**Background**

A consumer brand wants a small vacuum for people who eat at their desks. It looks like a robot's head, but the user's hand guides it over the crumbs. A contract plastics moulder with a bench assembly line will make 50,000 a year.

**Goals**

- Pick up dry crumbs up to 3 mm from a smooth desk, and hold at least 25 ml of them.
- Run for 1 h in total on a charge, in short runs.
- Charge fully within 3 h at 5 V from the brand's stock lead. The lead ends in a USB Micro-B plug with a body of up to 10.6 x 8.5 mm.
- Have a white head, a dark face and two blue eyes that light while it runs.
- Start and stop by one lit button on the crown, pressed with no more than 5 N.
- Let the user empty the crumbs and take out the filter without tools.

**Constraints**

- At most 90 mm across, 70 mm high and 140 g.
- For dry indoor use.
- The button survives a push of 30 N, and the crumb container a twist of 3 N m against the head.
- With container and filter off, a 6 mm probe cannot reach the fan.
- Outlet air leaves at least 20 mm above the desk, so that it does not scatter crumbs.
- A jammed fan switches off within 2 s, and a forgotten one within 15 minutes.
- The moulder's tools take at most three side slides each.
- One worker closes the case by hand, so no lead may run to a part that is lifted off to open it.

The designer's answer:

## What a crumb asks of the air

A 3 mm crumb of about 400 kg/m³, with a drag coefficient of 0.6, floats at √(4 × 400 × 9.81 × 0.003 / (3 × 1.2 × 0.6)) = 4.7 m/s. The inlet needs clearly more than that. A bore of 12 mm has 113 mm², so 0.8 l/s gives 7 m/s.

I estimate the losses at 125 Q² + 143 Q Pa, with Q in l/s. The first term is the ducts and the second the filter. At 0.8 l/s that is about 190 Pa.

The other loads are 30 N down on the button and 3 N m between container and head.

## Stacking it under 70 mm

Air rises through a central chimney into a cup, drops its crumbs, passes the filter and then the fan, and leaves at the back. The fan sees only filtered air. From the desk up, the stack is 4 mm of bristles, 14 of cup, 15 of body and 27 of dome, 60 in all.

| Choice | Taken | Rejected, and why |
|---|---|---|
| Fan | Centrifugal, 42 mm, 9,000 rpm | Axial: inside the case screws of a 90 mm body it could be 63 mm. At the same speed it gives about 0.1 ρu² = 106 Pa, so 0.51 l/s and 4.5 m/s, too slow for the crumb |
| Cell | Round, beside the motor | The same cell above the motor: 48 + 13.5 + 8.8 mm from board to button = 70.3 mm before any clearance. A flat pouch would fit, but under the button's 30 N |
| Container hold | 20 degree twist | Straight snaps: they let go suddenly and throw crumbs from an open cup |
| Electronics | One board for button and socket | A second board for the socket: more leads and fixings in the same space |
| Eye lamps | On stands of the body | In the visor: their leads would cross to the dome |

## Fan and motor

The impeller's tips run at π × 0.042 × 150 = 19.8 m/s. At about 0.4 ρu² that gives the 190 Pa. Air power is 190 × 0.0008 = 0.15 W. At 20% efficiency the shaft needs 0.76 W, or 0.8 mN m at 942 rad/s. The flat brushed motor is rated at 1 mN m and gives 3 at start, so it drives the fan without gears. Its two sintered sleeves carry the impeller.

Nine backward-curved blades clear the floor by 0.9 mm, and the back clears the roof by as much. The scroll opens to eleven slots at the back, about 178 mm² in all. Two M2 x 3 screws pass the 1.6 mm seat and enter the motor by 1.4 mm, of the 1.5 it allows.

## Keeping the crumbs in the cup

The chimney stands 8.6 mm above the cup's floor. Below its top the cup holds 30 ml: about 3,690 mm² x 8.6 mm, less corners and brush bosses. A closed disc in the filter's frame stands 4.0 mm over the chimney and throws the crumbs aside. The 24 tufts leave about 3.8 mm between them at the desk.

A spigot on the inlet plate laps the cup's bore with 0.15 mm of radial play. There is no gasket to wear or to drag on the twist. I accept a leak, estimated at 6 to 12% of the flow, which still leaves 0.88 × 0.0008 / 0.000113 = 6.2 m/s in the chimney.

## A lock that a wrong twist cannot jam

Three lugs turn over three ledges and meet end stops. The 3 N m puts 3 / (3 × 0.0373) = 27 N on each stop. A sprung arm of the inlet plate drops its nose 0.8 mm behind one lug. The nose's flank is 45 degrees for locking and 30 for opening, because an opening lug pushes toward the arm's root and a steep flank would lock itself. Turned the wrong way, a wedge behind each lug rides under the next stop and pushes the cup out.

## Button, socket and cell around one board

The socket's axis lies 20 mm above the dome's rim. That puts the board's top 7.8 mm under the button's face, which suits a 5 mm switch and a short stem. The pocket is 11.2 mm wide, so the largest plug body has 0.3 mm a side and 0.15 over the floor. The braced posts take the plug's push first, and two dome ribs 0.25 mm behind the socket back it up.

A 30 N push bends the board between posts 31 mm apart: 30 × 31 / 4 = 233 N mm over a section modulus of 37.6 × 1² / 6 = 6.3 mm³, or 37 N/mm² averaged across the board. FR4 takes several times that. The foam ring on the motor also props the board.

The cell lies on foam tape between end stops. Dome ribs hold it down through two foam pads.

## Pieces and how they are formed

| Piece | Material | Process and what it asks |
|---|---|---|
| Dome | ABS | Moulded, parted at the rim; one slide for the charging port |
| Visor | PC | Moulded in a mirror-polished cavity; three pegs, heat-staked |
| Button | PC, translucent | Moulded, parted at its flange |
| Body | ABS | Moulded; windows through the deck form the ledges, one slide forms the exhaust |
| Inlet plate | ABS | Moulded; a two-stage core frees the filter's bead |
| Dust cup | ABS | Moulded; three slides under the lugs |
| Impeller | PP | Moulded; open blades for a straight pull |
| Filter frame | PP | Moulded, parted at the barbs |
| Filter disc | Felt (PP nonwoven) | Die cut, welded to the frame |
| Motor pad, cell tape, two cell pads | Foam | Die cut, self-adhesive |
| Main board | FR4 | Etched, two copper sides; headers underneath |

At 50,000 a year, moulds suit every shaped plastic piece.

Bought in are the motor, a protected 0.55 Ah lithium-ion cell with thermistor, switch, socket, connectors, two 3 mm blue lamps, a capacitor, tufts and screws. The motor screws lock by a nylon patch, since liquid thread lock cracks ABS.

## Leads that stay on the body

Motor, cell, board and lamps all stand on the body. Three keyed plugs enter headers under the board. Power leads are 26 AWG and lamp leads 30 AWG. Two forks hold the cell's and the motor's leads, and hot melt shuts them.

## Closing and opening it

1. Solder the capacitor to the motor and stick on its foam ring. Screw the motor into the body from below and press on the impeller until the shaft bottoms.
2. Tape in the cell, add its pads, and screw on the board.
3. Plug in motor and eyes, set the lamps in hot melt, and plug in the cell last.
4. Stake the visor to the dome, turn the dome over and drop in the button.
5. Lower the body in, add the inlet plate and drive three 18 mm screws through plate and body, 7 mm into the dome.
6. Snap in the filter and twist on the cup.

For service, the same three screws free plate and dome, and the cell unplugs.

## Check against the brief

- **3 mm crumbs:** the narrowest gap is 3.8 mm; pick-up is to be tested.
- **25 ml:** met, 30 ml.
- **1 h of running:** met by capacity, 0.55 Ah / 0.42 A = 1.3 h.
- **Charge within 3 h:** 0.55 / 0.25 = 2.2 h plus the taper, about 2.5 h; to be tested.
- **Stock lead:** fits at nominal sizes, but with only 0.15 mm under the largest plug body, between a socket on the body and a pocket in the dome; to be tested. The tolerances between the two must be added up before release, and the pocket's floor lowered if they use up the gap.
- **Look and lights:** met for head, face and eyes. The lit button stays open: its lamps are not in the model or the circuit yet, and must be added to the main board, whose small parts are not modelled.
- **Button at 5 N:** met, 3.2 N at the switch. The cap has 0.4 mm of free lift and may rattle; if it does, the dome's collar must reach lower.
- **Emptying and filter without tools:** no tool is needed. Opening the cup takes about 0.3 N m by estimate, but 0.15 to 0.6 as friction varies; to be tested.
- **90 x 70 mm:** met, 80 x 60 mm.
- **140 g:** met by estimate, 122 g.
- **Dry indoor use:** met; nothing is sealed against water.
- **30 N on the button:** board and stem hold, the board as worked out above and the stem at 30 / 4.52 = 6.6 N/mm², where PC takes about 60. The switch, which takes the push first, is to be tested; if it fails, the cap's ribs must stand closer to its case than the present 0.7 mm.
- **3 N m on the container:** to be tested. Each lug bears on only about 0.9 mm of stop, and first on its lower edge, so the stress at that edge has to be worked out before the moulds are cut.
- **6 mm probe:** met; the grille's openings are 4.0 mm wide and the exhaust slots about 2.5.
- **Outlet 20 mm up:** met, 23.8 mm at the lowest edge.
- **Jam and forgotten run:** the board's controller cuts the motor after 1 s over 0.8 A, and ends each run after 10 minutes; to be tested.
- **Three slides, no leads to the lifted part:** met.
- **50,000 a year:** met by moulded and die-cut pieces.

design.py (build123d, millimetres) builds the pieces and their assembly, and ends with product, the parts list, where each made piece names the folder of its shop programs. Its other words: bodies: what moves as one, the first standing still; joins: how the copies of a body hold; joints: a tree, each at 0 in the pose drawn; after: joints that move first; holds_by: the pair that keeps a setting, or hand, or load; lifted: off the floor for this move; stops: copies that meet at the end of a range; followers: pushed along until they touch; cables: drawn only; order: each copy with the way it comes from, and how far; show: about six seconds of the product at work; set: formed after fitting; comes_out: pulls right out; limbs: a latch, tab or flap that bends as part of its piece; yearly: how many are made in a year; spec: the ratings, loads, sizes and flows of such a product; turn: leaves its place by turning; drives: what moves each axis; tolerances: datums, sizes and fits that matter, by piece. Part 1 of 2:

FILE: design.py
"""Robo Vac: a hand-guided, rechargeable desk vacuum shaped as a robot's head. +X points to the visor."""
import functools
import math

from build123d import *


# Main sizes
BODY_R = 40
BRUSH_H, CUP_H, BODY_H, DOME_H = 4, 14, 15, 27  # heights
WALL, INNER_WALL, RIB, THIN_RIB, DRAFT = 2, 1.6, 1.2, 1, 1
SHUT_OFF, SLIGHT_DRAFT = 3, 0.6  # draft where steel meets steel, and on pins and tall ribs
PLAY, SLIP, LEAD_IN, ROOT_R = 0.2, 0.05, 0.4, 0.4  # loose and close clearance, chamfer, inside radius

# Dome; z = 0 at its rim
SKIN_A, SKIN_B, SKIN_DROP = 40.2, 35, 7  # half axes of the skin's ellipse, and its centre under the rim
CROWN_R, DISH_R, DISH_FLOOR_R = 9.5, 9.3, 7.3  # shallow dish round the button
DISH_DEPTH, BUTTON_DROP = 0.6, 0.4  # of the dish's floor and the button under the crown
GROOVE_R, GROOVE_DEPTH = 0.6, 0.3
PANEL_X, PANEL_W, PANEL_SIDE, PANEL_ANGLE, PANEL_CORNER = -19.2, 13.4, 19.6, 20.5, 1.5
POCKET_X, POCKET_W, POCKET_CORNER = -22.6, 11.2, 0.7
POCKET_FLOOR, POCKET_WALL = 15.6, 1.1  # takes the largest USB Micro-B plug body, 10.6 x 8.5
PORT_W, PORT_H, PORT_Z, PORT_CORNER = 8, 2.6, 20, 0.6  # opening for the Micro-B plug's shell, 6.85 x 1.8
BACKING_L, BACKING_PITCH, BACKING_Z = 3.5, 4, 19.6  # two ribs behind the socket take the plug's push
BUTTON_HOLE = 11.4
COLLAR_D, COLLAR_Z, KEY_W, KEY_H = 14, 23.6, 1.2, 1.8  # button guide; it leaves the flange 0.4 of free play

# Visor; z = 0 at the dome's rim
FACE_X, FACE_R, VISOR_GAP, VISOR_TIP, VISOR_EDGE = 14.1, 165, 0.2, 1.8, 0.4
VISOR_T, VISOR_PLAY, VISOR_LIFT = 1.5, 0.05, 0.1
RECESS = VISOR_T + VISOR_PLAY
EYES = [(27.8, 11.5), (27.8, -11.5)]
EYE_HOLE = 3.3
EYE_SEAT, EYE_HOLE_L, EYE_TUBE_D, EYE_TUBE_Z, EYE_BORE = 11.6, 7, 6.4, 9.6, 4.4  # sockets that close over the lamps
STAKES = [(22, 0, 16.4), (22, 20, 8.2), (22, -20, 8.2)]  # x, y and the level of the head
STAKE_D, STAKE_HEAD_D, STAKE_HEAD_H, STAKE_PAD_D = 2, 3.8, 0.9, 5

# Button; z = 0 under its flange
BUTTON_D, SIGN_R, SIGN_W, SIGN_GAP, SIGN_BAR = 11, 2.9, 0.5, 100, (-3.6, -0.2)
BUTTON_H, BUTTON_WALL, BUTTON_ROOF, SIGN_DEPTH = 4.4, 1, 1.3, 0.2
FLANGE_D, FLANGE_T, STEM_D = 13.4, 1, 2.4
BUTTON_TRAVEL, GUARD_GAP = 0.3, 0.7  # the switch's stroke, and the room under the ribs that guard it

# Screws and bosses
CASE_SCREW_R, CASE_SCREW_L, BOARD_SCREW_L, MOTOR_SCREW_L = 30, 18, 7, 3
SCREW_D, PILOT_D, CLEAR_D, BOSS_D, POST_D = 2, 1.6, 2.3, 4.1, 5
CASE_PILOT_DEPTHS, BOARD_PILOT_DEPTH = (11, 13, 13), 6.5

# Body; z = 0 at the seam to the cup
SKIRT_R, SKIRT_BORE, RIM_EDGE = 39.5, 38.1, 0.3
PLATE_UP = 4  # underside of the inlet plate
FAN_FLOOR, FAN_ROOF = PLATE_UP + INNER_WALL, BODY_H - INNER_WALL
SEAT_H, SEAT_R, SEAT_SLOPE, MOTOR_RIBS, MOTOR_RIB_W, MOTOR_RIB_H = 2, 13.4, 0.3, 6, 2, 5
LOCATOR_R, LOCATOR_H, LOCATOR_ARCS = 37.15, 1.5, [(68, 28), (135, 80), (262, 30)]  # start and span of each arc
TONGUE_R, TONGUE_ANGLE, SCROLL_OPENING, SCROLL_ARCS = 22.6, 215, 3, (23.4, 25, 26.7)  # three quarter turns
TONGUE_BEND, THROAT_BEND = (1.5, 97), (8, -32)  # radius and angle at each end of the scroll
VENTS, VENT_PITCH, VENT_W, VENT_H = 11, 3.7, 2.2, 7
GATE_R, GATE_ROOM, GATE_POCKET_L, VISOR_GATE, DOME_GATE = 38.3, 0.6, 6, 15, 90  # pockets for the scars of their gates
CRADLE_Y, CRADLE_H, END_STOP_W, END_STOP_H, BRACE_L, BRACE_PITCH = 13, 5, 8, 8, 5.5, 3.6
POST_CORE_D, POST_BRACE_L, POST_BRACE_H = 2.2, 6, 11  # the board's posts
STAND_D, STAND_WEB = 3.6, 1.6  # the lamps' stands
FORKS, FORK_W, FORK_FLOOR, FORK_H = [(-8.5, 18.4, 0), (16.2, -21.4, -90)], 4.4, 5.4, 10  # x, y and heading of the cell's and the motor's leads
MARK_H, MARK_DEPTH = 3, 0.25  # wedge on the skirt that rises from the cup's entry to its locked place

# Bayonet: each station has a lug on the cup, and a ledge and a stop in the body
LOCK_ANGLE, LOCK_TURN, LOCK_LIFT = -7, 20, 25  # first station, the turn that frees the cup, and its lift
LOCK_SWING, KEY_ANGLE = 91.1, -42  # the free cup turns on until the next stop begins to push it out; place of the rib that keys the inlet plate
LEDGE_R, LEDGE_H, LEDGE_Y, STOP_W, WINDOW_X = 36.9, 1.5, -3.2, 1.6, 35.5
RAMP_L, RAMP_H = 3.6, 1  # with the play it picks up a lug that hangs 1.1 low; the detent pushes one down by 0.8 at most
TAIL_Y, TAIL_L, TAIL_H, STOP_BEVEL = -6.4, 6.8, 2.4, 0.9  # wedge behind each lug, and the bevel of the stop that rides on it
LUG_R, LUG_W, LUG_H, LUG_PLAY, LUG_LEAD = 37.8, 10.4, 1.7, 0.1, 0.3
DETENT_ROOT, DETENT_END, DETENT_FOOT, DETENT_T = -36, -7, 10, 3  # sprung arm: angles from its lug, and depth
NOSE_R, NOSE_Y, NOSE_H, NOSE_TIP, ARM_ROOM = 36.75, -6.6, 1.5, 0.5, 3.5  # the nose drops 0.8 behind the lug; room past the arm's end
LOCK_FLANK, UNLOCK_FLANK = 45, 30  # slopes of the nose: the flatter one meets the lug as it pushes toward the arm's root

# Dust cup; z = 0 under its floor
CUP_R, CUP_WALL, CUP_CORNER, CUP_COVE = 39.4, 1.6, 5, 0.8
GRIPS, GRIP_H, POINTER_H = 24, 5, 9  # ribs under the flange; a longer one marks each lug
LIP_R, LIP_BORE, LIP_H = 36.6, 35.25, 3.8
INLET_D, CHIMNEY_H, INLET_FLARE = 12, 10.2, 3
TUFTS, TUFT_RING, TUFT_D, TUFT_DEPTH, TUFT_BOSS_D = 24, 27, 2, 3, 4.2

# Inlet plate (z = 0 at its underside) and filter (z = 0 between disc and frame)
PLATE_R, SPIGOT_R, SPIGOT_H, PLATE_RIB_H, SLIT_W, NOTCH_PLAY = 37.7, 35.1, 5, 2.2, 1, 0.5
GRILLE_R, GRILLE_RING, GRILLE_HUB, SPOKES = 12, 7.4, 2.8, 6
FILTER_R, FILTER_SEAT, FILTER_COLLAR_H, PLENUM = 26, 2.6, 6.3, 2.4
LAP_BAND = 0.16  # on the diameters of the spigot and of the cup's bore
FILTER_T, FILTER_NIP = 0.5, 0.4  # the felt, free and as the frame squeezes its rim on the seat
BEAD, BEAD_Z = 0.5, 1.5  # snap bead in the collar, and where its ramp begins under the felt
FRAME_H, FRAME_T, DEFLECTOR_D, BAR_W, TAB_W, TAB_H, BARB_LEAD = 2.9, 1, 14, 3, 8, 6.5, 0.8
FRAME_PLAY = 0.4  # inside the bead: room for the frame's ring to bulge while its barbs pass
FRAME_R = FILTER_R - BEAD - FRAME_PLAY

# Impeller; z = 0 at the blades' free edge
IMPELLER_D, IMPELLER_H, IMPELLER_GAP, BACK_T = 42, 6, 0.9, 1.2
BLADES, BLADE_T, BLADE_LINE = 9, 1.1, [(7, 0), (13.5, -42), (20.3, -68)]  # radius and angle
HUB_D, HUB_H, HUB_FLOOR, HUB_BORE, HUB_BAND = 4.6, 7.5, 1.3, 1.9, 0.035

# Motor, flat can of size 300; z = 0 at its face
MOTOR_D, MOTOR_L, MOTOR_BOSS_D, MOTOR_BOSS_H, MOTOR_HOLES = 24.4, 13, 6.2, 1.7, 16
SHAFT_D, KNURL_L, KNURLS, MOTOR_THREAD, TAG_X, TAG_Y, TAG_Z = 2, 4, 12, 1.5, 3.5, -14.6, 10  # the face takes 1.5 of screw
ARMATURE_D, ARMATURE_Z, ARMATURE_L, MOTOR_BACK, MOTOR_TURN = 17.4, 4.2, 5, 11.5, 60  # turned so that its tags lie clear of the posts
PAD_D, PAD_HOLE, PAD_T = 18, 8, 4

# Cell
CELL_D, CELL_L, CELL_X, LEAD_Y = 13.5, 38, -20, 17.5  # the whole pack, with protection board and sleeve
TAPE_W, TAPE_L, TAPE_T, TAPE_CORNER, TAPE_WELL = 8, 20, 1, 1, 0.5
CELL_PAD_W, CELL_PAD_L, SQUEEZE = 6, 7, 0.3  # pads of the tape's foam on top; tape and pads are squeezed by so much

# Main board; z = 0 at its underside
BOARD_T, BOARD_CORNER = 1, 2
BOARD_HALF = [(-20.6, 6), (-9, 19.5), (11, 19.5), (17, 10)]
BOARD_SCREWS, BOARD_HOLE = [(0, 15.5), (0, -15.5)], 2.2
SOCKET_W, SOCKET_H, SOCKET_FRONT, SOCKET_BACK = 7.5, 2.45, 2.15, 2.9  # USB Micro-B receptacle, measured from its legs
SOCKET_X, SOCKET_LEGS, SOCKET_PLAY = -19.1, 6.6, 0.25
SWITCH_W, SWITCH_BODY_H, SWITCH_H, PLUNGER_D = 6, 3.5, 5, 3.5
PH = dict(pitch=2, ends=3.9, height=4.8, back=1.35, mouth=6.25, mated=8.25, hole=0.75)  # JST PH, side entry, measured from its pins
ZH = dict(pitch=1.5, ends=3, height=3.7, back=1.2, mouth=4.8, mated=5.9, hole=0.73)  # JST ZH, likewise
CELL_PORT = dict(PH, pins=3, at=(7.5, 14.2), turn=0)
MOTOR_PORT = dict(PH, pins=2, at=(8.5, -14.2), turn=180)
EYE_PORT = dict(ZH, pins=4, at=(13.4, 7.5), turn=-90)
POWER_WIRE, LAMP_WIRE, WIRE_BEND, LAMP_BEND, WIRE_STEP = 1, 0.7, 3.3, 2.3, 1.1  # 26 and 30 AWG
LED_D, LED_FLANGE_D, LED_FLANGE_T, LED_H, LED_LEG, LED_PITCH = 3, 3.8, 1, 5.16, 4, 2.54  # T-1 lamp

# Levels above the desk
SEAM_Z = BRUSH_H + CUP_H
RIM_Z = SEAM_Z + BODY_H
TOP_Z = RIM_Z + DOME_H
PLATE_Z = SEAM_Z + PLATE_UP
FILTER_Z = PLATE_Z - PLENUM - FILTER_NIP
IMPELLER_Z = SEAM_Z + FAN_FLOOR + IMPELLER_GAP
MOTOR_Z = RIM_Z + SEAT_H
TAPE_Z = RIM_Z - TAPE_WELL
CELL_Z = TAPE_Z + TAPE_T - SQUEEZE + CELL_D / 2
CLAMP_Z = CELL_Z + CELL_D / 2 + TAPE_T - SQUEEZE
BOARD_TOP = RIM_Z + PORT_Z - SOCKET_H / 2
BOARD_Z = BOARD_TOP - BOARD_T
BUTTON_Z = TOP_Z - BUTTON_DROP - BUTTON_H
LED_Z = RIM_Z + EYE_SEAT - PLAY - LED_FLANGE_T

UP, DOWN = (Align.CENTER, Align.CENTER, Align.MIN), (Align.CENTER, Align.CENTER, Align.MAX)
OUTWARD = (Align.MIN, Align.CENTER)


def lean(height, angle=DRAFT):
    """How far a drafted wall of that height leans."""
    return height * math.tan(math.radians(angle))


def polar(radius, angle):
    return radius * math.cos(math.radians(angle)), radius * math.sin(math.radians(angle))


CASE_SCREWS = [polar(CASE_SCREW_R, 120 * k) for k in range(3)]
MOTOR_TAPS = [(-MOTOR_HOLES / 2, 0), (MOTOR_HOLES / 2, 0)]
MOTOR_SCREWS = [polar(x, MOTOR_TURN) for x, _ in MOTOR_TAPS]
MOTOR_PLACE = Location((0, 0, MOTOR_Z), (0, 0, MOTOR_TURN))
CELL_PADS = [(CELL_X, CRADLE_Y), (CELL_X, -CRADLE_Y)]
STATIONS = [Rot(0, 0, LOCK_ANGLE + 120 * k) for k in range(3)]
DETENT_ANGLE = LOCK_ANGLE + 120
ARM_ROOT, ARM_TIP = polar(LEDGE_R, DETENT_ANGLE + DETENT_ROOT), polar(PLATE_R, DETENT_ANGLE + DETENT_END)
ARM_Y = polar(SPIGOT_R + PLAY / 2 + SLIT_W, DETENT_ANGLE + DETENT_ROOT)[1]


def pin_places(port):
    """A header's pins on the board, from pin 1 on."""
    along = polar(port["pitch"], port["turn"])
    steps = [k - (port["pins"] - 1) / 2 for k in range(port["pins"])]
    return [(port["at"][0] + along[0] * s, port["at"][1] + along[1] * s) for s in steps]


def turned(*profile):
    """A body of revolution about Z from (radius, z) corners."""
    with BuildPart() as body:
        with BuildSketch(Plane.XZ):
            Polygon(*profile, align=None)
        revolve(axis=Axis.Z)
    return body.part


def ring(inner, outer, root, tip):
    """A round wall from level root to level tip, drafted on both sides to these radii at the tip."""
    grow = lean(abs(tip - root))
    return turned((inner - grow, root), (outer + grow, root), (outer, tip), (inner, tip))


def pin(diameter, tip, root, angle=DRAFT):
    """A drafted boss or core pin that has this diameter at level tip and grows toward level root."""
    return turned((0, tip), (diameter / 2, tip), (diameter / 2 + lean(abs(root - tip), angle), root), (0, root))


def brace(length, height):
    """A drafted gusset that runs out along +X from a wall at x = 0; it hangs if the height is negative."""
    with BuildPart() as rib:
        with BuildSketch():
            Rectangle(length, THIN_RIB + 2 * lean(abs(height)), align=OUTWARD)
        with BuildSketch(Plane.XY.offset(height)):
            Rectangle(THIN_RIB / 2, THIN_RIB, align=OUTWARD)
        loft()
    return rib.part


def pilot_hole(depth):
    """Cored hole for a thread-forming screw, with its lead-in."""
    mouth = PILOT_D / 2 + 0.03
    return turned((0, 0), ((SCREW_D + PLAY) / 2, 0), (mouth, LEAD_IN), (mouth - lean(depth, SLIGHT_DRAFT), depth), (0, depth))


@functools.cache
def skin(depth=0.0, below=0.0):
    """The head's solid form, so far under its skin, carried on so far below the rim."""
    with BuildPart() as form:
        with BuildSketch(Plane.YZ):
            with Locations((0, -SKIN_DROP)):
                Ellipse(SKIN_A - depth, SKIN_B - depth)
            with Locations((0, -below)):
                Rectangle(SKIN_A, DOME_H - depth + below, align=(Align.MIN, Align.MIN), mode=Mode.INTERSECT)
        revolve(axis=Axis.Z)
    return form.part


def face_zone(grow=0.0):
    """All that lies ahead of the visor's upper edge, moved back by grow."""
    with BuildPart() as zone:
        with Locations((FACE_X + FACE_R, 0, -2)):
            Cone(FACE_R + grow - lean(DOME_H), FACE_R + grow + lean(4), DOME_H + 4, align=UP)
    return zone.part


def pocket_block(wall=0.0):
    """The charging pocket with its rounded floor, grown by a wall."""
    with BuildPart() as block:
        with BuildSketch(Plane.XY.offset(POCKET_FLOOR - wall)):
            with Locations((POCKET_X + wall - lean(PORT_Z - POCKET_FLOOR + wall), 0)):
                RectangleRounded(BODY_R, POCKET_W + 2 * wall, POCKET_CORNER + wall, align=(Align.MAX, Align.CENTER))
        extrude(amount=DOME_H, taper=-DRAFT)
        fillet(block.edges().group_by(Axis.Z)[0], POCKET_CORNER - PLAY + wall)
    return block.part


@functools.cache
def dome_room(share=1.0):
    """The room inside the dome, leaving this share of each wall outside it."""
    with BuildPart() as room:
        add(skin(WALL * share, 1))
        add(face_zone(INNER_WALL * share), mode=Mode.SUBTRACT)
        add(skin(RECESS + INNER_WALL * share, 1))
        # A niche over the socket
        with BuildSketch(Plane.XY.offset(PORT_Z + SOCKET_H / 2 + PLAY * (2 - share))):
            with Locations((POCKET_X, 0)):
                Rectangle(SOCKET_FRONT + SOCKET_BACK, SOCKET_W + 2 * SOCKET_PLAY * (2 - share), align=OUTWARD)
        extrude(amount=SOCKET_H, dir=(0, 0, -1), taper=-SHUT_OFF)
        add(pocket_block(POCKET_WALL * share), mode=Mode.SUBTRACT)
    return room.part


def port_cutter():
    """The opening through the pocket's wall; it widens outward to lead the plug in."""
    with BuildPart() as cutter:
        with BuildSketch(Plane.YZ.offset(POCKET_X + POCKET_WALL + SLIP)):
            with Locations((0, PORT_Z)):
                RectangleRounded(PORT_W, PORT_H, PORT_CORNER)
        extrude(amount=POCKET_WALL + PLAY, dir=(-1, 0, 0), taper=-SHUT_OFF)
    return cutter.part


def over_skin(x, y):
    """Where the centre of a groove's round bottom lies, over this point of the plan."""
    a, b = SKIN_A + GROOVE_R - GROOVE_DEPTH, SKIN_B + GROOVE_R - GROOVE_DEPTH
    return Vector(x, y, b * math.sqrt(1 - (x * x + y * y) / a**2) - SKIN_DROP)


def grooves():
    """Styling grooves: round the rear panel, and along the centre line on both sides of the crown."""
    def side(run):
        dx, dy = polar(run, 180 - PANEL_ANGLE)
        return over_skin(PANEL_X + dx, PANEL_W / 2 + dy)

    corner, cut = side(0), lean(PANEL_CORNER, (90 - PANEL_ANGLE) / 2)
    inward, outward = [(point - corner).normalized() for point in (over_skin(PANEL_X, PANEL_W / 2 - 0.01), side(0.01))]
    with BuildLine() as panel:
        arc = TangentArc(corner + inward * cut, corner + outward * cut, tangent=-inward)
        for run in (PANEL_SIDE / 2, PANEL_SIDE):
            arc = TangentArc(arc @ 1, side(run), tangent=arc % 1)
        mirror(about=Plane.XZ)
        end = corner + inward * cut
        TangentArc(end, (end.X, -end.Y, end.Z), tangent=inward)
    paths = [panel.wire()]
    for start, end in ((PANEL_X, 3 - CROWN_R), (CROWN_R - 3, FACE_X + 1)):
        with BuildLine() as line:
            ThreePointArc(over_skin(start, 0), over_skin((start + end) / 2, 0), over_skin(end, 0))
        paths.append(line.wire())
    cutters = []
    for path in paths:
        with BuildPart() as cutter:
            with BuildSketch(Plane(path @ 0, z_dir=path % 0)):
                Circle(GROOVE_R)
            sweep(path=path)
        cutters.append(cutter.part)
    return cutters


def make_dome():
    with BuildPart() as recess:
        add(face_zone())
        add(skin(RECESS, 1), mode=Mode.SUBTRACT)
    with BuildPart() as dish:
        floor = DOME_H - DISH_DEPTH
        with BuildSketch(Plane.XZ):
            with BuildLine():
                TangentArc((DISH_FLOOR_R, floor), (DISH_R, DOME_H), tangent=(1, 0))
                Polyline((DISH_R, DOME_H), (DISH_R, DOME_H + 1), (0, DOME_H + 1), (0, floor), (DISH_FLOOR_R, floor))
            make_face()
        revolve(axis=Axis.Z)

    # Ribs behind the socket and over the cell, bosses, stake pads and the button's collar, all ending inside the wall
    with BuildPart() as inside:
        with BuildSketch(Plane.XY.offset(BACKING_Z)):
            with Locations((SOCKET_X + SOCKET_BACK + SOCKET_PLAY + BACKING_L / 2, 0)):
                with GridLocations(0, BACKING_PITCH, 1, 2):
                    Rectangle(BACKING_L, THIN_RIB)
        extrude(amount=DOME_H - BACKING_Z, taper=-SLIGHT_DRAFT)
        chamfer(inside.edges().group_by(Axis.Z)[0].group_by(Axis.X)[0], LEAD_IN)
        with BuildSketch(Plane.XY.offset(CLAMP_Z - RIM_Z)):
            with Locations(*CELL_PADS):
                Rectangle(THIN_RIB, CELL_PAD_L / 2)
                with GridLocations(0, CELL_PAD_L / 2, 1, 2):
                    Rectangle(CELL_PAD_W - 2 * LEAD_IN, THIN_RIB)
        extrude(amount=TOP_Z - CLAMP_Z, taper=-SLIGHT_DRAFT)
        with Locations(*CASE_SCREWS):
            add(pin(BOSS_D, 0, DOME_H, SLIGHT_DRAFT))
        with BuildSketch(Plane.XY.offset(LOCATOR_H + 1)):
            with PolarLocations(CASE_SCREW_R, 3):
                Rectangle(BODY_R - CASE_SCREW_R, THIN_RIB, align=OUTWARD)
        extrude(amount=DOME_H, taper=-SLIGHT_DRAFT)
        for x, y, level in STAKES:
            with Locations((x, y)):
                add(pin(STAKE_PAD_D, level, DOME_H))
        add(pin(COLLAR_D, COLLAR_Z, DOME_H))
        with Locations((BUTTON_HOLE / 2 + PLAY + THIN_RIB / 2, 0, COLLAR_Z)):
            Box(THIN_RIB, KEY_W, KEY_H, align=DOWN)
        add(dome_room(0.5), mode=Mode.INTERSECT)

    with BuildPart() as dome:
        add(skin())
        for cutter in (recess.part, pocket_block(), dish.part, *grooves()):
            add(cutter, mode=Mode.SUBTRACT)
        add(dome_room(), mode=Mode.SUBTRACT)
        add(inside.part)
        add(pin(BUTTON_HOLE, floor, COLLAR_Z), mode=Mode.SUBTRACT)
        add(port_cutter(), mode=Mode.SUBTRACT)
        for place, depth in zip(CASE_SCREWS, CASE_PILOT_DEPTHS):
            with Locations(place):
                add(pilot_hole(depth), mode=Mode.SUBTRACT)
        with Locations(*EYES):
            add(pin(EYE_TUBE_D + 2 * PLAY, 1, DOME_H), mode=Mode.SUBTRACT)
        for x, y, level in STAKES:
            with Locations((x, y)):
                add(pin(STAKE_D + PLAY, level, DOME_H, SLIGHT_DRAFT), mode=Mode.SUBTRACT)
    return dome.part


def make_visor(staked=True):
    with BuildPart() as inside:
        with Locations(*EYES):
            add(pin(EYE_TUBE_D, EYE_TUBE_Z, DOME_H))
        for x, y, level in STAKES:
            with Locations((x, y)):
                add(pin(STAKE_D, level, DOME_H, SLIGHT_DRAFT))
        add(skin(VISOR_T / 2), mode=Mode.INTERSECT)

    with BuildPart() as visor:
        add(skin(0, VISOR_EDGE))
        add(face_zone(-VISOR_GAP), mode=Mode.INTERSECT)
        add(skin(VISOR_T, 1), mode=Mode.SUBTRACT)
        fillet(visor.edges().group_by(Axis.Z)[0].sort_by(SortBy.LENGTH)[:2], VISOR_TIP)
        fillet(visor.edges().sort_by(Axis.Z)[-1], VISOR_EDGE)
        split(bisect_by=Plane.XY.offset(VISOR_LIFT))
        add(inside.part)
        with Locations(*[(x, y, EYE_SEAT) for x, y in EYES]):
            add(pin(EYE_HOLE, EYE_HOLE_L, 0, SLIGHT_DRAFT), mode=Mode.SUBTRACT)
            add(pin(EYE_BORE, 0, -EYE_SEAT), mode=Mode.SUBTRACT)
        # Each peg is melted down to a head of its own volume
        with Locations(*STAKES):
            if staked:
                Cylinder(STAKE_HEAD_D / 2, STAKE_HEAD_H, align=DOWN)
            else:
                Cylinder(STAKE_D / 2, STAKE_HEAD_H * (STAKE_HEAD_D / STAKE_D) ** 2, align=DOWN)
    return visor.part


def make_button():
    plunger_top = BOARD_TOP + SWITCH_H - BUTTON_Z
    shoulder = BOARD_TOP + SWITCH_BODY_H + GUARD_GAP - BUTTON_Z
    roof = BUTTON_H - BUTTON_ROOF
    with BuildPart() as button:
        add(pin(BUTTON_D, BUTTON_H, 0))
        fillet(button.edges().group_by(Axis.Z)[-1], RIM_EDGE)
        # Flange, notched for the dome's key
        with BuildSketch():
            Circle(FLANGE_D / 2)
            with Locations((BUTTON_HOLE / 2, 0)):
                Rectangle(FLANGE_D, KEY_W + 2 * PLAY, align=OUTWARD, mode=Mode.SUBTRACT)
        extrude(amount=FLANGE_T)
        add(pin(BUTTON_D - 2 * BUTTON_WALL, roof, 0), mode=Mode.SUBTRACT)
        # The stem works the switch; two ribs stiffen the roof, and reach the switch's case only under a blow
        add(pin(STEM_D, plunger_top, roof))
        with BuildSketch(Plane.XY.offset(shoulder)):
            with PolarLocations(PLUNGER_D / 2 + 2 * PLAY, 2, start_angle=90):
                Rectangle(BUTTON_D / 2 - PLUNGER_D / 2 - 1, THIN_RIB, align=OUTWARD)
        extrude(amount=roof - shoulder, taper=-SLIGHT_DRAFT)
        # The roof is thinner under the power sign, where the lamps shine through
        with BuildSketch(Plane.XY.offset(BUTTON_H)):
            with BuildLine(mode=Mode.PRIVATE):
                sign = CenterArc((0, 0), SIGN_R, SIGN_GAP / 2 - 180, 360 - SIGN_GAP)
            SlotArc(sign, SIGN_W)
            with Locations((sum(SIGN_BAR) / 2, 0)):
                SlotOverall(SIGN_BAR[1] - SIGN_BAR[0], SIGN_W)
        extrude(amount=SIGN_DEPTH, dir=(0, 0, -1), taper=45, mode=Mode.SUBTRACT)
    return button.part


def lock_window():
    """The room over one ledge, open through the deck so that the ledge moulds without a slide."""
    with BuildPart() as window:
        with BuildSketch(Plane.XY.offset(LEDGE_H - RAMP_H - LUG_PLAY)):
            with Locations((WINDOW_X, LUG_W / 2 - lean(RAMP_H + LUG_PLAY, SHUT_OFF))):
                Rectangle(BODY_R - WINDOW_X, LUG_W / 2 - LEDGE_Y + 2 * PLAY, align=(Align.MIN, Align.MAX))
        extrude(amount=BODY_H, taper=-SHUT_OFF)
        add(pin(2 * SKIRT_BORE + PLAY, 0, BODY_H + LEDGE_H, SLIGHT_DRAFT), mode=Mode.INTERSECT)
        # The ledge begins with a ramp that draws the lug up
        with BuildSketch(Plane.YZ):
            Polygon((LEDGE_Y - 1, 0), (LUG_W, 0), (LUG_W, LEDGE_H), (LEDGE_Y + RAMP_L, LEDGE_H), (LEDGE_Y, LEDGE_H - RAMP_H), (LEDGE_Y - 1, LEDGE_H - RAMP_H), align=None)
        extrude(amount=BODY_R, mode=Mode.SUBTRACT)
    return window.part


def post_core():
    """The hollow under a post of the board; it ends a web's thickness short of the pilot hole."""
    return pin(POST_CORE_D, BOARD_Z - SEAM_Z - BOARD_PILOT_DEPTH - RIB, FAN_ROOF)


def make_body():
    """Skirt with bayonet and exhaust; deck with the scroll below it, and motor, cell, board and lamps above"""
    with BuildPart() as ledge:
        with BuildSketch():
            with Locations((WINDOW_X, LEDGE_Y)):
                Rectangle(BODY_R - WINDOW_X, LUG_W / 2 + STOP_W - LEDGE_Y, align=(Align.MIN, Align.MIN))
        extrude(amount=FAN_ROOF, taper=-DRAFT)
        with BuildSketch(Plane.YZ):
            with Locations((LUG_W / 2, 0)):
                Polygon((0, 0), (2 * STOP_W, 0), (2 * STOP_W, 2 * STOP_BEVEL), align=None)
        extrude(amount=BODY_R, mode=Mode.SUBTRACT)
        add(ring(LEDGE_R, SKIRT_BORE + 0.5, FAN_ROOF, 0), mode=Mode.INTERSECT)

    with BuildPart() as mark:
        with BuildSketch(Plane.YZ):
            Polygon((0, 0), (0, MARK_H), (polar(SKIRT_R, -LOCK_TURN)[1], LEAD_IN), (polar(SKIRT_R, -LOCK_TURN)[1], 0), align=None)
        extrude(amount=BODY_R)
        add(pin(2 * (SKIRT_R - MARK_DEPTH), 0, MARK_H, 2 * DRAFT), mode=Mode.SUBTRACT)

    # Half of the cell's cradle: a saddle, and an end stop with two gussets
    with BuildPart() as cradle:
        end = CELL_L / 2 + PLAY
        with BuildSketch():
            with Locations((0, CRADLE_Y)):
                Rectangle(CELL_D + 2 * RIB, RIB)
        extrude(amount=CRADLE_H, taper=DRAFT)
        with Locations((0, 0, CELL_Z - RIM_Z)):
            Cylinder(CELL_D / 2 + PLAY / 2, CELL_L, rotation=(90, 0, 0), mode=Mode.SUBTRACT)
        with BuildSketch():
            with Locations((0, end)):
                Rectangle(END_STOP_W, INNER_WALL, align=(Align.CENTER, Align.MIN))
        extrude(amount=END_STOP_H, taper=DRAFT)
        with Locations(*[Location((side * BRACE_PITCH / 2, end + INNER_WALL / 2), (0, 0, 90)) for side in (-1, 1)]):
            add(brace(BRACE_L, END_STOP_H))

    # A lamp's legs straddle the stand's web and bear on its back
    with BuildPart() as stand:
        add(pin(STAND_D, LED_Z - RIM_Z, 0, SLIGHT_DRAFT))
        with BuildSketch(Plane.XY.offset(LED_Z - RIM_Z)):
            with Locations((LEAD_IN + PLAY - STAND_D / 2, 0)):
                with GridLocations(0, STAND_WEB + STAND_D, 1, 2):
                    Rectangle(STAND_D, STAND_D)
        extrude(amount=LED_Z - RIM_Z, dir=(0, 0, -1), taper=SLIGHT_DRAFT, mode=Mode.SUBTRACT)

    with BuildPart() as fork:
        with BuildSketch():
            Rectangle(INNER_WALL, FORK_W)
        extrude(amount=FORK_H, taper=DRAFT)
        with BuildSketch(Plane.YZ):
            with Locations((0, FORK_FLOOR)):
                Trapezoid(POWER_WIRE + 2 * lean(FORK_H), FORK_H, 90 + DRAFT, align=(Align.CENTER, Align.MIN))
        extrude(amount=INNER_WALL, both=True, mode=Mode.SUBTRACT)

    with BuildPart() as body:
        seat = BODY_H + SEAT_H
        with BuildSketch(Plane.XZ) as section:
            pilot = (MOTOR_BOSS_D + PLAY) / 2
            Polygon((BODY_R, BODY_H), (SKIRT_R, 0), (SKIRT_BORE, 0), (SKIRT_BORE - lean(FAN_ROOF), FAN_ROOF), (SEAT_R - INNER_WALL + SEAT_SLOPE, FAN_ROOF),
                    (SEAT_R - INNER_WALL, seat - INNER_WALL), (pilot, seat - INNER_WALL), (pilot, seat - LEAD_IN), (pilot + LEAD_IN, seat),
                    (SEAT_R, seat), (SEAT_R + SEAT_SLOPE, BODY_H), align=None)
            fillet(section.vertices().sort_by(Axis.X)[-2:], RIM_EDGE)
            for corner in ((SEAT_R, BODY_H), (SEAT_R - INNER_WALL, seat - INNER_WALL)):
                fillet(section.vertices().sort_by_distance(corner)[0], ROOT_R)
        revolve(axis=Axis.Z)

        # Exhaust slots in the back
        with BuildSketch(Plane.YZ.offset(-CASE_SCREW_R)):
            with Locations((0, (FAN_FLOOR + FAN_ROOF) / 2)):
                with GridLocations(VENT_PITCH, 0, VENTS, 1):
                    SlotOverall(VENT_H, VENT_W, rotation=90)
        extrude(amount=CASE_SCREW_R - BODY_R - 1, taper=-DRAFT, mode=Mode.SUBTRACT)

        with Locations(*STATIONS):
            add(ledge.part)
            add(lock_window(), mode=Mode.SUBTRACT)
        with Locations(Rot(0, 0, DETENT_ANGLE)):
            add(mark.part, mode=Mode.SUBTRACT)

        # A rib above the lugs' path lets the inlet plate in one way only
        with BuildPart(mode=Mode.PRIVATE) as rib:
            with BuildSketch(Plane.XY.offset(PLATE_UP)):
                with Locations(Rot(0, 0, KEY_ANGLE) * Pos(WINDOW_X, 0)):
                    Rectangle(BODY_R - WINDOW_X, THIN_RIB, align=OUTWARD)
            extrude(amount=FAN_ROOF - PLATE_UP, taper=-DRAFT)
            add(ring(LEDGE_R, SKIRT_BORE + 0.5, FAN_ROOF, 0), mode=Mode.INTERSECT)
        add(rib.part)

        # The scroll widens from its tongue, with the impeller's turn, to the exhaust
        with BuildSketch(Plane.XY.offset(FAN_ROOF)):
            with BuildLine(mode=Mode.PRIVATE):
                skirt = CenterArc((0, 0), SKIRT_BORE + 0.1, 90, 180)
            with BuildLine():
                start, heading = polar(TONGUE_R, TONGUE_ANGLE), Vector(polar(1, TONGUE_ANGLE + 90 - SCROLL_OPENING))
                tongue = JernArc(start, -heading, *TONGUE_BEND)
                IntersectingLine(tongue @ 1, tongue % 1, skirt)
                for radius in SCROLL_ARCS:
                    arc = JernArc(start, heading, radius, 90)
                    start, heading = arc @ 1, arc % 1
                throat = JernArc(start, heading, *THROAT_BEND)
                IntersectingLine(throat @ 1, throat % 1, skirt)
                offset(amount=RIB / 2 + lean(FAN_ROOF - FAN_FLOOR))
            make_face()
        extrude(amount=FAN_ROOF - FAN_FLOOR, dir=(0, 0, -1), taper=DRAFT)
        with Locations(*CASE_SCREWS):
            add(pin(POST_D, FAN_FLOOR, FAN_ROOF))
            add(pin(CLEAR_D, BODY_H, FAN_FLOOR, SLIGHT_DRAFT), mode=Mode.SUBTRACT)

        # Arcs centre the dome, and a collar round its front boss clocks it
        for start, span in LOCATOR_ARCS:
            with BuildSketch(Plane.XZ.rotated((0, 0, start))):
                with Locations((LOCATOR_R, BODY_H)):
                    Polygon((-INNER_WALL, 0), (0, 0), (THIN_RIB - INNER_WALL, LOCATOR_H), (lean(LOCATOR_H) - INNER_WALL, LOCATOR_H), align=None)
            revolve(axis=Axis.Z, revolution_arc=span)
        with Locations(CASE_SCREWS[0]):
            add(ring(BOSS_D / 2 + PLAY, BOSS_D / 2 + PLAY + RIB, BODY_H, BODY_H + LOCATOR_H))

        with BuildSketch(Plane.XY.offset(BODY_H)):
            with Locations(*[Rot(0, 0, angle) * Pos(GATE_R, 0) for angle in (VISOR_GATE, DOME_GATE)]):
                SlotOverall(GATE_POCKET_L, INNER_WALL, rotation=90)
        extrude(amount=-GATE_ROOM, mode=Mode.SUBTRACT)

        # Motor socket
        with BuildSketch(Plane.XY.offset(BODY_H)):
            with PolarLocations(MOTOR_D / 2 + PLAY, MOTOR_RIBS, start_angle=30):
                Rectangle(MOTOR_RIB_W, RIB, align=OUTWARD)
        extrude(amount=SEAT_H + MOTOR_RIB_H, taper=DRAFT)
        with Locations(*[(x, y, seat) for x, y in MOTOR_SCREWS]):
            Hole(CLEAR_D / 2, INNER_WALL)

        # Posts for the board, braced against the plug's push and pull, and cored from below
        for x, y in BOARD_SCREWS:
            with Locations((x, y)):
                add(pin(BOSS_D, BOARD_Z - SEAM_Z, BODY_H, SLIGHT_DRAFT))
            with Locations((x, y, BODY_H)):
                with PolarLocations(POST_CORE_D / 2, 2):
                    add(brace(POST_BRACE_L - POST_CORE_D / 2, POST_BRACE_H))
            with Locations((x, y)):
                add(post_core(), mode=Mode.SUBTRACT)
            with Locations(Location((x, y, BOARD_Z - SEAM_Z), (180, 0, 0))):
                add(pilot_hole(BOARD_PILOT_DEPTH), mode=Mode.SUBTRACT)

        # Cell cradle with a well for its tape, lamp stands and wire forks
        with Locations((CELL_X, 0, BODY_H)):
            Box(TAPE_W + 2 * PLAY, TAPE_L + 2 * PLAY, TAPE_WELL, align=DOWN, mode=Mode.SUBTRACT)
            with PolarLocations(0, 2):
                add(cradle.part)
        with Locations(*[(x, y, BODY_H) for x, y in EYES]):
            add(stand.part)
        with Locations(*[Location((x, y, BODY_H), (0, 0, heading)) for x, y, heading in FORKS]):
            add(fork.part)
    return body.part


def make_inlet_plate():
    """Floor of the scroll, with finger grille, filter collar, air seal and the lock's detent"""
    slit = SPIGOT_R + PLAY / 2 + SLIT_W / 2
    with BuildPart() as nose:
        with BuildSketch(Plane.YZ.offset(SPIGOT_R)):
            with Locations((NOSE_Y, 0)):
                Polygon((-NOSE_TIP / 2 - lean(NOSE_H, 90 - LOCK_FLANK), 0), (-NOSE_TIP / 2, -NOSE_H), (NOSE_TIP / 2, -NOSE_H),
                        (NOSE_TIP / 2 + lean(NOSE_H, 90 - UNLOCK_FLANK), 0), align=None)
        extrude(amount=BODY_R - SPIGOT_R)
        add(turned((NOSE_R, 0), (PLATE_R, 0), (PLATE_R, -NOSE_H), (NOSE_R, -NOSE_H)), mode=Mode.INTERSECT)

    with BuildPart() as taper:
        with BuildSketch(Plane.XY.offset(-NOSE_H)):
            with Locations((0, ARM_Y)):
                Rectangle(-ARM_TIP[0], INNER_WALL, align=(Align.MAX, Align.MAX))
            with Locations((ARM_TIP[0], ARM_Y)):
                Rectangle(ARM_ROOM, 2 * ARM_ROOM, align=(Align.MAX, Align.CENTER))
            Circle(slit, mode=Mode.SUBTRACT)
        extrude(amount=NOSE_H + DETENT_T)

    with BuildPart() as plate:
        with BuildSketch():
            Circle(PLATE_R)
            Circle(GRILLE_R, mode=Mode.SUBTRACT)
            Circle(GRILLE_RING + RIB / 2)
            Circle(GRILLE_RING - RIB / 2, mode=Mode.SUBTRACT)
            Circle(GRILLE_HUB)
            with PolarLocations(0, SPOKES):
                Rectangle(GRILLE_R + 1, RIB, align=OUTWARD)
            with Locations(*CASE_SCREWS):
                Circle(CLEAR_D / 2, mode=Mode.SUBTRACT)
            # Notches pass the body's ledges and key rib; a slit frees the detent's arm
            with Locations(*[station * Pos(slit, LEDGE_Y - NOTCH_PLAY) for station in STATIONS]):
                Rectangle(BODY_R - slit, LUG_W / 2 + STOP_W - LEDGE_Y + 2 * NOTCH_PLAY, align=(Align.MIN, Align.MIN), mode=Mode.SUBTRACT)
            with Locations(Rot(0, 0, KEY_ANGLE) * Pos(slit, 0)):
                Rectangle(BODY_R - slit, THIN_RIB + 2 * NOTCH_PLAY, align=OUTWARD, mode=Mode.SUBTRACT)
            with BuildLine(mode=Mode.PRIVATE):
                arm = CenterArc((0, 0), slit, DETENT_ANGLE + DETENT_ROOT, DETENT_END - DETENT_ROOT + 3)
            SlotArc(arm, SLIT_W, mode=Mode.SUBTRACT)
            # A flat on the rim makes room for the gate's scar
            with Locations((0, GATE_ROOM - PLATE_R)):
                Rectangle(PLATE_R, PLATE_R, align=(Align.CENTER, Align.MAX), mode=Mode.SUBTRACT)
        extrude(amount=INNER_WALL)
        # Detent: the arm is deeper than the plate, tapers to its end, and carries the nose there
        with BuildSketch(Plane.XZ.rotated((0, 0, DETENT_ANGLE + DETENT_ROOT - DETENT_FOOT))):
            with Locations((slit + SLIT_W / 2, INNER_WALL)):
                Rectangle(PLATE_R - slit - SLIT_W / 2, DETENT_T - INNER_WALL, align=(Align.MIN, Align.MIN))
        revolve(axis=Axis.Z, revolution_arc=DETENT_FOOT - DETENT_ROOT + DETENT_END + 1)
        with Locations(Rot(0, 0, DETENT_ANGLE)):
            add(nose.part)
        add(taper.part, mode=Mode.SUBTRACT)
        # Spigot that laps the cup's bore with 0.15 of play, with a lead-in
        add(turned((SPIGOT_R - RIB - 2 * lean(SPIGOT_H), 0), (SPIGOT_R, 0), (SPIGOT_R - lean(SPIGOT_H - LEAD_IN), LEAD_IN - SPIGOT_H),
                   (SPIGOT_R - lean(SPIGOT_H) - LEAD_IN, -SPIGOT_H), (SPIGOT_R - RIB - lean(SPIGOT_H), -SPIGOT_H)))
        # Filter collar with its snap bead, and the seat inside it; ribs keep the disc off the plate and deepen the grille's spokes
        ramp, seat = -PLENUM - FILTER_NIP - BEAD_Z, FILTER_R - FILTER_SEAT
        add(turned((FILTER_R + lean(ramp), 0), (FILTER_R + RIB + lean(FILTER_COLLAR_H), 0), (FILTER_R + RIB, -FILTER_COLLAR_H), (FILTER_R + PLAY, -FILTER_COLLAR_H),
                   (FILTER_R - BEAD, ramp - 2 * BEAD), (FILTER_R - BEAD, ramp - BEAD), (FILTER_R, ramp)))
        add(ring(seat, seat + RIB, 0, -PLENUM))
        with BuildSketch():
            with PolarLocations(GRILLE_R + 3, SPOKES, start_angle=180 / SPOKES):
                Rectangle(seat + RIB / 2 - GRILLE_R - 3, RIB, align=OUTWARD)
            with PolarLocations(0, SPOKES):
                Rectangle(seat + RIB / 2, RIB, align=OUTWARD)
        extrude(amount=PLENUM, dir=(0, 0, -1), taper=DRAFT)
        # Ribs between collar and spigot keep the plate flat; they end well above the bead
        with BuildSketch():
            with PolarLocations(FILTER_R + RIB / 2, 2 * SPOKES, start_angle=90 / SPOKES):
                Rectangle(SPIGOT_R - FILTER_R - RIB, RIB, align=OUTWARD)
        extrude(amount=PLATE_RIB_H, dir=(0, 0, -1), taper=DRAFT)
    return plate.part


def make_filter_frame():
    """Its closed middle stands over the chimney and throws the crumbs aside; pinching its two tabs frees it"""
    barb, rim, bore = FILTER_R - SLIP, FRAME_R, FILTER_R - FILTER_SEAT + PLAY
    span = math.degrees(TAB_W / rim)
    with BuildPart() as frame:
        with BuildSketch():
            Circle(rim)
            Circle(bore, mode=Mode.SUBTRACT)
        extrude(amount=-FRAME_H)
        with BuildSketch():
            Circle(DEFLECTOR_D / 2)
            Rectangle(rim + bore, BAR_W)
        extrude(amount=-FRAME_T)
        for angle in (90, 270):
            with BuildSketch(Plane.XZ.rotated((0, 0, angle - span / 2))):
                Polygon((bore, 0), (rim, 0), (barb, -BARB_LEAD), (barb, -BEAD_Z - SLIP), (rim, rim - FILTER_R - BEAD_Z), (rim, -FRAME_H),
                        (rim - lean(TAB_H), -TAB_H), (bore + lean(TAB_H), -TAB_H), (bore, -FRAME_H), align=None)
            revolve(axis=Axis.Z, revolution_arc=span)
    return frame.part


def make_filter_disc():
    with BuildPart() as disc:
        Cylinder(FRAME_R, FILTER_T, align=UP)
    return disc.part


def make_dust_cup():
    """The chimney's height keeps the crumbs from falling back out"""
    top, lug_z = CUP_H + LIP_H, CUP_H + LEDGE_H + LUG_PLAY
    with BuildPart() as lug:
        with BuildSketch(Plane.YZ.offset(TUFT_RING)) as face:
            with Locations((0, lug_z)):
                Rectangle(LUG_W, LUG_H, align=(Align.CENTER, Align.MIN))
            chamfer(face.vertices().group_by(Axis.Y)[-1], LUG_LEAD)
            # Turned the wrong way, the tail runs under the next stop and pushes the cup out
            with Locations((TAIL_Y, CUP_H)):
                Polygon((0, 0), (0, TAIL_H), (-TAIL_L, 0), align=None)
        extrude(amount=BODY_R - TUFT_RING)
        add(turned((LIP_R - 0.5, CUP_H), (LUG_R, CUP_H), (LUG_R, top), (LIP_R - 0.5, top)), mode=Mode.INTERSECT)

    with BuildPart() as cup:
        bore, flange = LIP_BORE - lean(top - CUP_WALL), CUP_H - CUP_WALL
        foot, neck = bore + CUP_WALL - lean(CUP_WALL), bore + CUP_WALL + lean(flange - CUP_WALL)
        mouth, chimney = INLET_D / 2 + lean(CHIMNEY_H), INLET_D / 2 + RIB
        with BuildSketch(Plane.XZ) as section:
            Polygon((mouth, 0), (foot, 0), (neck, flange), (CUP_R - lean(CUP_WALL), flange), (CUP_R, CUP_H), (LIP_R, CUP_H), (LIP_R - lean(LIP_H), top), (LIP_BORE, top),
                    (bore, CUP_WALL), (chimney + lean(CHIMNEY_H), CUP_WALL), (chimney, CHIMNEY_H), (INLET_D / 2, CHIMNEY_H), align=None)
            for corner, radius in (((foot, 0), CUP_CORNER), ((bore, CUP_WALL), CUP_CORNER - CUP_WALL), ((neck, flange), CUP_COVE), ((CUP_R, flange), RIM_EDGE), ((mouth, 0), INLET_FLARE),
                                   ((chimney + lean(CHIMNEY_H), CUP_WALL), INLET_FLARE - CUP_WALL), ((CUP_R, CUP_H), RIM_EDGE), ((LIP_R - lean(LIP_H), top), RIM_EDGE), ((LIP_BORE, top), RIM_EDGE)):
                fillet(section.vertices().sort_by_distance(corner)[0], radius)
        revolve(axis=Axis.Z)
        with Locations(*STATIONS):
            add(lug.part)
        for count, height in ((GRIPS, GRIP_H), (len(STATIONS), POINTER_H)):
            with Locations((0, 0, flange + PLAY)):
                with PolarLocations(LIP_BORE + LEAD_IN, count, start_angle=LOCK_ANGLE):
                    add(brace(CUP_R - LIP_BORE - 2 * LEAD_IN, -height))
        with PolarLocations(TUFT_RING, TUFTS):
            add(pin(TUFT_BOSS_D, TUFT_DEPTH + RIB, CUP_WALL / 2))
            Cylinder(TUFT_D / 2, TUFT_DEPTH, align=UP, mode=Mode.SUBTRACT)
    return cup.part

def make_impeller():
    """Backward-curved blades for turning anticlockwise, seen from above"""
    root = IMPELLER_H - BACK_T
    with BuildPart() as impeller:
        with BuildSketch(Plane.XY.offset(root)):
            Circle(IMPELLER_D / 2)
        extrude(amount=BACK_T)
        with BuildSketch(Plane.XY.offset(root)):
            with BuildLine(mode=Mode.PRIVATE):
                camber = ThreePointArc(*[polar(*point) for point in BLADE_LINE])
            with PolarLocations(0, BLADES):
                SlotArc(camber, BLADE_T)
        extrude(amount=root, dir=(0, 0, -1), taper=DRAFT)
        with BuildSketch(Plane.XZ) as hub:
            Polygon((0, 0), (HUB_D / 2 - lean(root), 0), (HUB_D / 2, root), (HUB_D / 2, HUB_H), (0, HUB_H), align=None)
            fillet(hub.vertices().group_by(Axis.Y)[0].sort_by(Axis.X)[-1], HUB_FLOOR)
        revolve(axis=Axis.Z)
        # The shaft's knurl bites into the bore, and its end stops on the floor
        with Locations((0, 0, HUB_H)):
            Cylinder(HUB_BORE / 2, HUB_H - HUB_FLOOR, align=DOWN, mode=Mode.SUBTRACT)
            Cone(HUB_BORE / 2, HUB_BORE / 2 + LEAD_IN, LEAD_IN, align=DOWN, mode=Mode.SUBTRACT)
    return impeller.part


def make_motor_pad():
    with BuildPart() as pad:
        with BuildSketch():
            Circle(PAD_D / 2)
            Circle(PAD_HOLE / 2, mode=Mode.SUBTRACT)
        extrude(amount=PAD_T)
    return pad.part


def make_cell_tape():
    with BuildPart() as tape:
        with BuildSketch():
            RectangleRounded(TAPE_W, TAPE_L, TAPE_CORNER)
        extrude(amount=TAPE_T)
    return tape.part


def make_cell_pad():
    with BuildPart() as pad:
        with BuildSketch():
            RectangleRounded(CELL_PAD_W, CELL_PAD_L, TAPE_CORNER)
        extrude(amount=TAPE_T)
    return pad.part


def board_outline():
    with BuildSketch() as outline:
        Polygon(*[(x, -y) for x, y in BOARD_HALF], *BOARD_HALF[::-1], align=None)
        fillet(outline.vertices(), BOARD_CORNER)
    return outline.sketch


def make_main_board():
    with BuildPart() as board:
        with BuildSketch():
            add(board_outline())
            with Locations(*BOARD_SCREWS):
                Circle(BOARD_HOLE / 2, mode=Mode.SUBTRACT)
            for port in (CELL_PORT, MOTOR_PORT, EYE_PORT):
                with Locations(*pin_places(port)):
                    Circle(port["hole"] / 2, mode=Mode.SUBTRACT)
            with Locations((SOCKET_X, SOCKET_LEGS / 2), (SOCKET_X, -SOCKET_LEGS / 2)):
                SlotOverall(1.2, 0.5, rotation=90, mode=Mode.SUBTRACT)
        extrude(amount=BOARD_T)
    return board.part


# Bought parts, to their catalogue sizes
def make_motor():
    """Can with ring magnet, two sintered sleeves and solder tags"""
    with BuildPart() as motor:
        Cylinder(MOTOR_D / 2, MOTOR_L, align=UP)
        fillet(motor.edges().filter_by(GeomType.CIRCLE), 0.6)
        Cylinder(MOTOR_BOSS_D / 2, MOTOR_BOSS_H, align=DOWN)
        Cylinder(MOTOR_BOSS_D / 2, MOTOR_L + 0.6, align=UP)
        sleeve, magnet = SHAFT_D / 2 + 0.02, ARMATURE_D / 2 + 0.3
        add(turned((0, -MOTOR_BOSS_H), (sleeve, -MOTOR_BOSS_H), (sleeve, MOTOR_THREAD), (magnet, MOTOR_THREAD), (magnet, MOTOR_BACK),
                   (sleeve, MOTOR_BACK), (sleeve, MOTOR_L), (0, MOTOR_L)), mode=Mode.SUBTRACT)
        with Locations(*MOTOR_TAPS):
            Cylinder(SCREW_D / 2, MOTOR_THREAD, align=UP, mode=Mode.SUBTRACT)
        with Locations((-TAG_X, TAG_Y, TAG_Z), (TAG_X, TAG_Y, TAG_Z)):
            Box(1.5, 3.6, 0.4, align=(Align.CENTER, Align.MIN, Align.CENTER))
    return motor.part


def make_motor_rotor():
    """Knurled shaft, three-pole armature and commutator"""
    tip = IMPELLER_Z + HUB_FLOOR - MOTOR_Z
    with BuildPart() as rotor:
        with Locations((0, 0, tip)):
            Cylinder(SHAFT_D / 2, MOTOR_L - PLAY - tip, align=UP)
        with BuildSketch(Plane.XY.offset(tip + 1)):
            with PolarLocations(SHAFT_D / 2, KNURLS, start_angle=180 / KNURLS):
                RegularPolygon(0.1, 4)
        extrude(amount=KNURL_L, mode=Mode.SUBTRACT)
        with BuildSketch(Plane.XY.offset(ARMATURE_Z)):
            Circle(ARMATURE_D / 2)
            with PolarLocations(MOTOR_BOSS_D / 2, 3, start_angle=30):
                Rectangle(ARMATURE_D / 2, 1.6, align=OUTWARD, mode=Mode.SUBTRACT)
        extrude(amount=ARMATURE_L)
        with Locations((0, 0, (MOTOR_THREAD + MOTOR_BACK) / 2)):
            Cylinder(1.8, MOTOR_BACK - MOTOR_THREAD - PLAY)
    return rotor.part


def make_capacitor():
    with BuildPart() as capacitor:
        Cylinder(1.2, 3.8, rotation=(0, 90, 0))
        fillet(capacitor.edges().filter_by(GeomType.CIRCLE), 0.6)
        Cylinder(0.25, 2 * TAG_X + 1, rotation=(0, 90, 0))
    return capacitor.part


def make_cell():
    with BuildPart() as cell:
        Cylinder(CELL_D / 2, CELL_L, rotation=(90, 0, 0))
        fillet(cell.edges().filter_by(GeomType.CIRCLE), 1)
    return cell.part


def make_socket():
    """USB Micro-B receptacle without a flange: mouth 6.9 x 1.85, the plug goes 3.5 in, tongue 5 x 0.6"""
    mouth = Plane.YZ.offset(-SOCKET_FRONT).shift_origin((-SOCKET_FRONT, 0, SOCKET_H / 2))
    with BuildPart() as socket:
        for width, height, depth, mode in ((SOCKET_W, SOCKET_H, SOCKET_FRONT + SOCKET_BACK, Mode.ADD), (6.9, 1.85, 3.5, Mode.SUBTRACT)):
            with BuildSketch(mouth):
                RectangleRounded(width, height, 0.3)
                with Locations((0, height / 2)):
                    Trapezoid(width + height, height, 135, align=(Align.CENTER, Align.MAX), mode=Mode.INTERSECT)
            extrude(amount=depth, mode=mode)
        with BuildSketch(mouth.offset(0.8)):
            with Locations((0, 0.35)):
                Rectangle(5, 0.6)
        extrude(amount=3)
        with Locations((0, 0, -BOARD_T)):
            with GridLocations(0, SOCKET_LEGS, 1, 2):
                Box(0.3, 0.8, BOARD_T + 0.7, align=UP)
    return socket.part


def make_switch():
    with BuildPart() as switch:
        Box(SWITCH_W, SWITCH_W, SWITCH_BODY_H, align=UP)
        with GridLocations(7.4, 4.5, 2, 2):
            Box(1.6, 0.7, 0.3, align=UP)
        with Locations((0, 0, SWITCH_BODY_H)):
            Hole(PLUNGER_D / 2 + 0.05, 2)
        add(pin(PLUNGER_D + 1.1, SWITCH_BODY_H - 2, SWITCH_BODY_H - 1, 0), mode=Mode.SUBTRACT)
    return switch.part


def make_switch_plunger():
    with BuildPart() as plunger:
        add(pin(PLUNGER_D, SWITCH_BODY_H - 1, SWITCH_H, 0))
        add(pin(PLUNGER_D + 1, SWITCH_BODY_H - 2 + BUTTON_TRAVEL, SWITCH_BODY_H - 1, 0))
    return plunger.part


def port_width(port):
    return (port["pins"] - 1) * port["pitch"] + port["ends"]


def plug_body(port, grip=0.0):
    """What goes into a header: the plug's body and the rib that keys it."""
    with BuildPart() as body:
        with BuildSketch(Plane((0, THIN_RIB, -port["height"] / 2), x_dir=(1, 0, 0), z_dir=(0, 1, 0))):
            Rectangle(port_width(port) - 1.2 + grip, port["height"] - 1.2 + grip)
            with Locations((0, port["height"] / 2)):
                Rectangle(1, 1, align=(Align.CENTER, Align.MAX))
        extrude(amount=port["mated"] - THIN_RIB)
    return body.part


def make_header(port):
    """Side-entry header that hangs under the board, with its mouth toward +Y"""
    with BuildPart() as header:
        with Locations((0, -port["back"])):
            Box(port_width(port), port["back"] + port["mouth"], port["height"], align=(Align.CENTER, Align.MIN, Align.MAX))
        add(plug_body(port), mode=Mode.SUBTRACT)
        with GridLocations(port["pitch"], 0, port["pins"], 1):
            Box(0.5, 0.5, BOARD_T + 1, align=UP)
    return header.part


def make_plug(port):
    with BuildPart() as plug:
        add(plug_body(port, 0.04))
        with Locations((0, port["mated"], -port["height"] / 2)):
            Box(port_width(port), 0.8, port["height"] - 1.2, align=(Align.CENTER, Align.MAX, Align.CENTER))
    return plug.part


def make_eye_led():
    with BuildPart() as led:
        Cylinder(LED_FLANGE_D / 2, LED_FLANGE_T, align=UP)
        Cylinder(LED_D / 2, LED_H - LED_D / 2, align=UP)
        with Locations((0, 0, LED_H - LED_D / 2)):
            Sphere(LED_D / 2, arc_size1=0, align=UP)
        with GridLocations(0, LED_PITCH, 1, 2):
            Box(0.5, 0.5, LED_LEG, align=DOWN)
    return led.part


def make_tuft():
    with BuildPart() as tuft:
        Cylinder(TUFT_D / 2 + 0.02, TUFT_DEPTH, align=UP)
        Cylinder(0.28, BRUSH_H, align=DOWN)
        with BuildSketch():
            with PolarLocations(0.68, 6):
                Circle(0.28)
        for strand in tuft.pending_faces[:]:
            slant = Vector(strand.center().X, strand.center().Y, -BRUSH_H)
            extrude(strand, amount=slant.length, dir=slant)
    return tuft.part


def pan_head(screw_head_d, screw_head_h):
    with BuildPart() as head:
        Cylinder(screw_head_d / 2, screw_head_h, align=UP)
        chamfer(head.edges().group_by(Axis.Z)[-1], 0.65)
        with BuildSketch(Plane.XY.offset(screw_head_h)):
            Rectangle(2, 0.5)
            Rectangle(0.5, 2)
        extrude(amount=-1, mode=Mode.SUBTRACT)
    return head.part


def make_tapping_screw(length):
    with BuildPart() as screw:
        add(pan_head(3.8, 1.66))
        add(turned((0, 0), (0, -length), (0.2, -length), (SCREW_D / 2, 1.6 - length), (SCREW_D / 2, 0)))
    return screw.part


def make_motor_screw():
    with BuildPart() as screw:
        add(pan_head(4, 1.6))
        Cylinder(SCREW_D / 2, MOTOR_SCREW_L, align=DOWN)
        chamfer(screw.edges().group_by(Axis.Z)[0], 0.24)
    return screw.part


def on_board(port):
    return Location((*port["at"], BOARD_Z), (0, 0, port["turn"]))


if __name__ == "__main__":
    tuft, led, cell_pad, motor_screw = make_tuft(), make_eye_led(), make_cell_pad(), make_motor_screw()
    case_screw, board_screw = make_tapping_screw(CASE_SCREW_L), make_tapping_screw(BOARD_SCREW_L)
    assembly = Compound(children=[
        Location((0, 0, BRUSH_H)) * make_dust_cup(),  # Dust cup-1
        *[Location((*polar(TUFT_RING, 360 * k / TUFTS), BRUSH_H)) * tuft for k in range(TUFTS)],  # Brush tuft
        Location((0, 0, SEAM_Z)) * make_body(),  # Body-1
        Location((0, 0, RIM_Z)) * make_dome(),  # Dome-1
        Location((0, 0, RIM_Z)) * make_visor(),  # Visor-1
        *[Location((x, y, LED_Z)) * led for x, y in EYES],  # Eye LED
        Location((0, 0, BUTTON_Z)) * make_button(),  # Button-1
        Location((0, 0, PLATE_Z)) * make_inlet_plate(),  # Inlet plate-1
        Location((0, 0, FILTER_Z)) * make_filter_frame(),  # Filter frame-1
        Location((0, 0, FILTER_Z)) * make_filter_disc(),  # Filter disc-1
        Location((0, 0, IMPELLER_Z)) * make_impeller(),  # Impeller-1
        MOTOR_PLACE * make_motor(),  # Motor-1
        Location((0, 0, MOTOR_Z)) * make_motor_rotor(),  # Motor rotor-1
        MOTOR_PLACE * Location((0, TAG_Y + 1, TAG_Z + 0.45)) * make_capacitor(),  # Suppression capacitor-1
        Location((0, 0, MOTOR_Z + MOTOR_L)) * make_motor_pad(),  # Motor pad-1
        Location((CELL_X, 0, TAPE_Z)) * make_cell_tape(),  # Cell tape-1
        Location((CELL_X, 0, CELL_Z)) * make_cell(),  # Cell-1
        *[Location((x, y, CLAMP_Z - TAPE_T + SQUEEZE / 2)) * cell_pad for x, y in CELL_PADS],  # Cell pad
        Location((0, 0, BOARD_Z)) * make_main_board(),  # Main board-1
        Location((SOCKET_X, 0, BOARD_TOP)) * make_socket(),  # USB socket-1
        Location((0, 0, BOARD_TOP)) * make_switch(),  # Switch-1
        Location((0, 0, BOARD_TOP)) * make_switch_plunger(),  # Switch plunger-1
        on_board(CELL_PORT) * make_header(CELL_PORT),  # Cell header-1
        on_board(CELL_PORT) * make_plug(CELL_PORT),  # Cell plug-1
        on_board(MOTOR_PORT) * make_header(MOTOR_PORT),  # Motor header-1
        on_board(MOTOR_PORT) * make_plug(MOTOR_PORT),  # Motor plug-1
        on_board(EYE_PORT) * make_header(EYE_PORT),  # Eye header-1
        on_board(EYE_PORT) * make_plug(EYE_PORT),  # Eye plug-1
        *[Location((x, y, PLATE_Z), (180, 0, 0)) * case_screw for x, y in CASE_SCREWS],  # Case screw
        *[Location((x, y, BOARD_TOP)) * board_screw for x, y in BOARD_SCREWS],  # Board screw
        *[Location((x, y, MOTOR_Z - INNER_WALL), (180, 0, 0)) * motor_screw for x, y in MOTOR_SCREWS],  # Motor screw, nylon patch
    ])


def copies(name, count):
    return [f"{name}-{k + 1}" for k in range(count)]


def wire(diameter, colour, *points):
    return {"d": diameter, "finish": f"{colour} plastic", "through": [["head", list(place), list(way)] for place, way in points]}
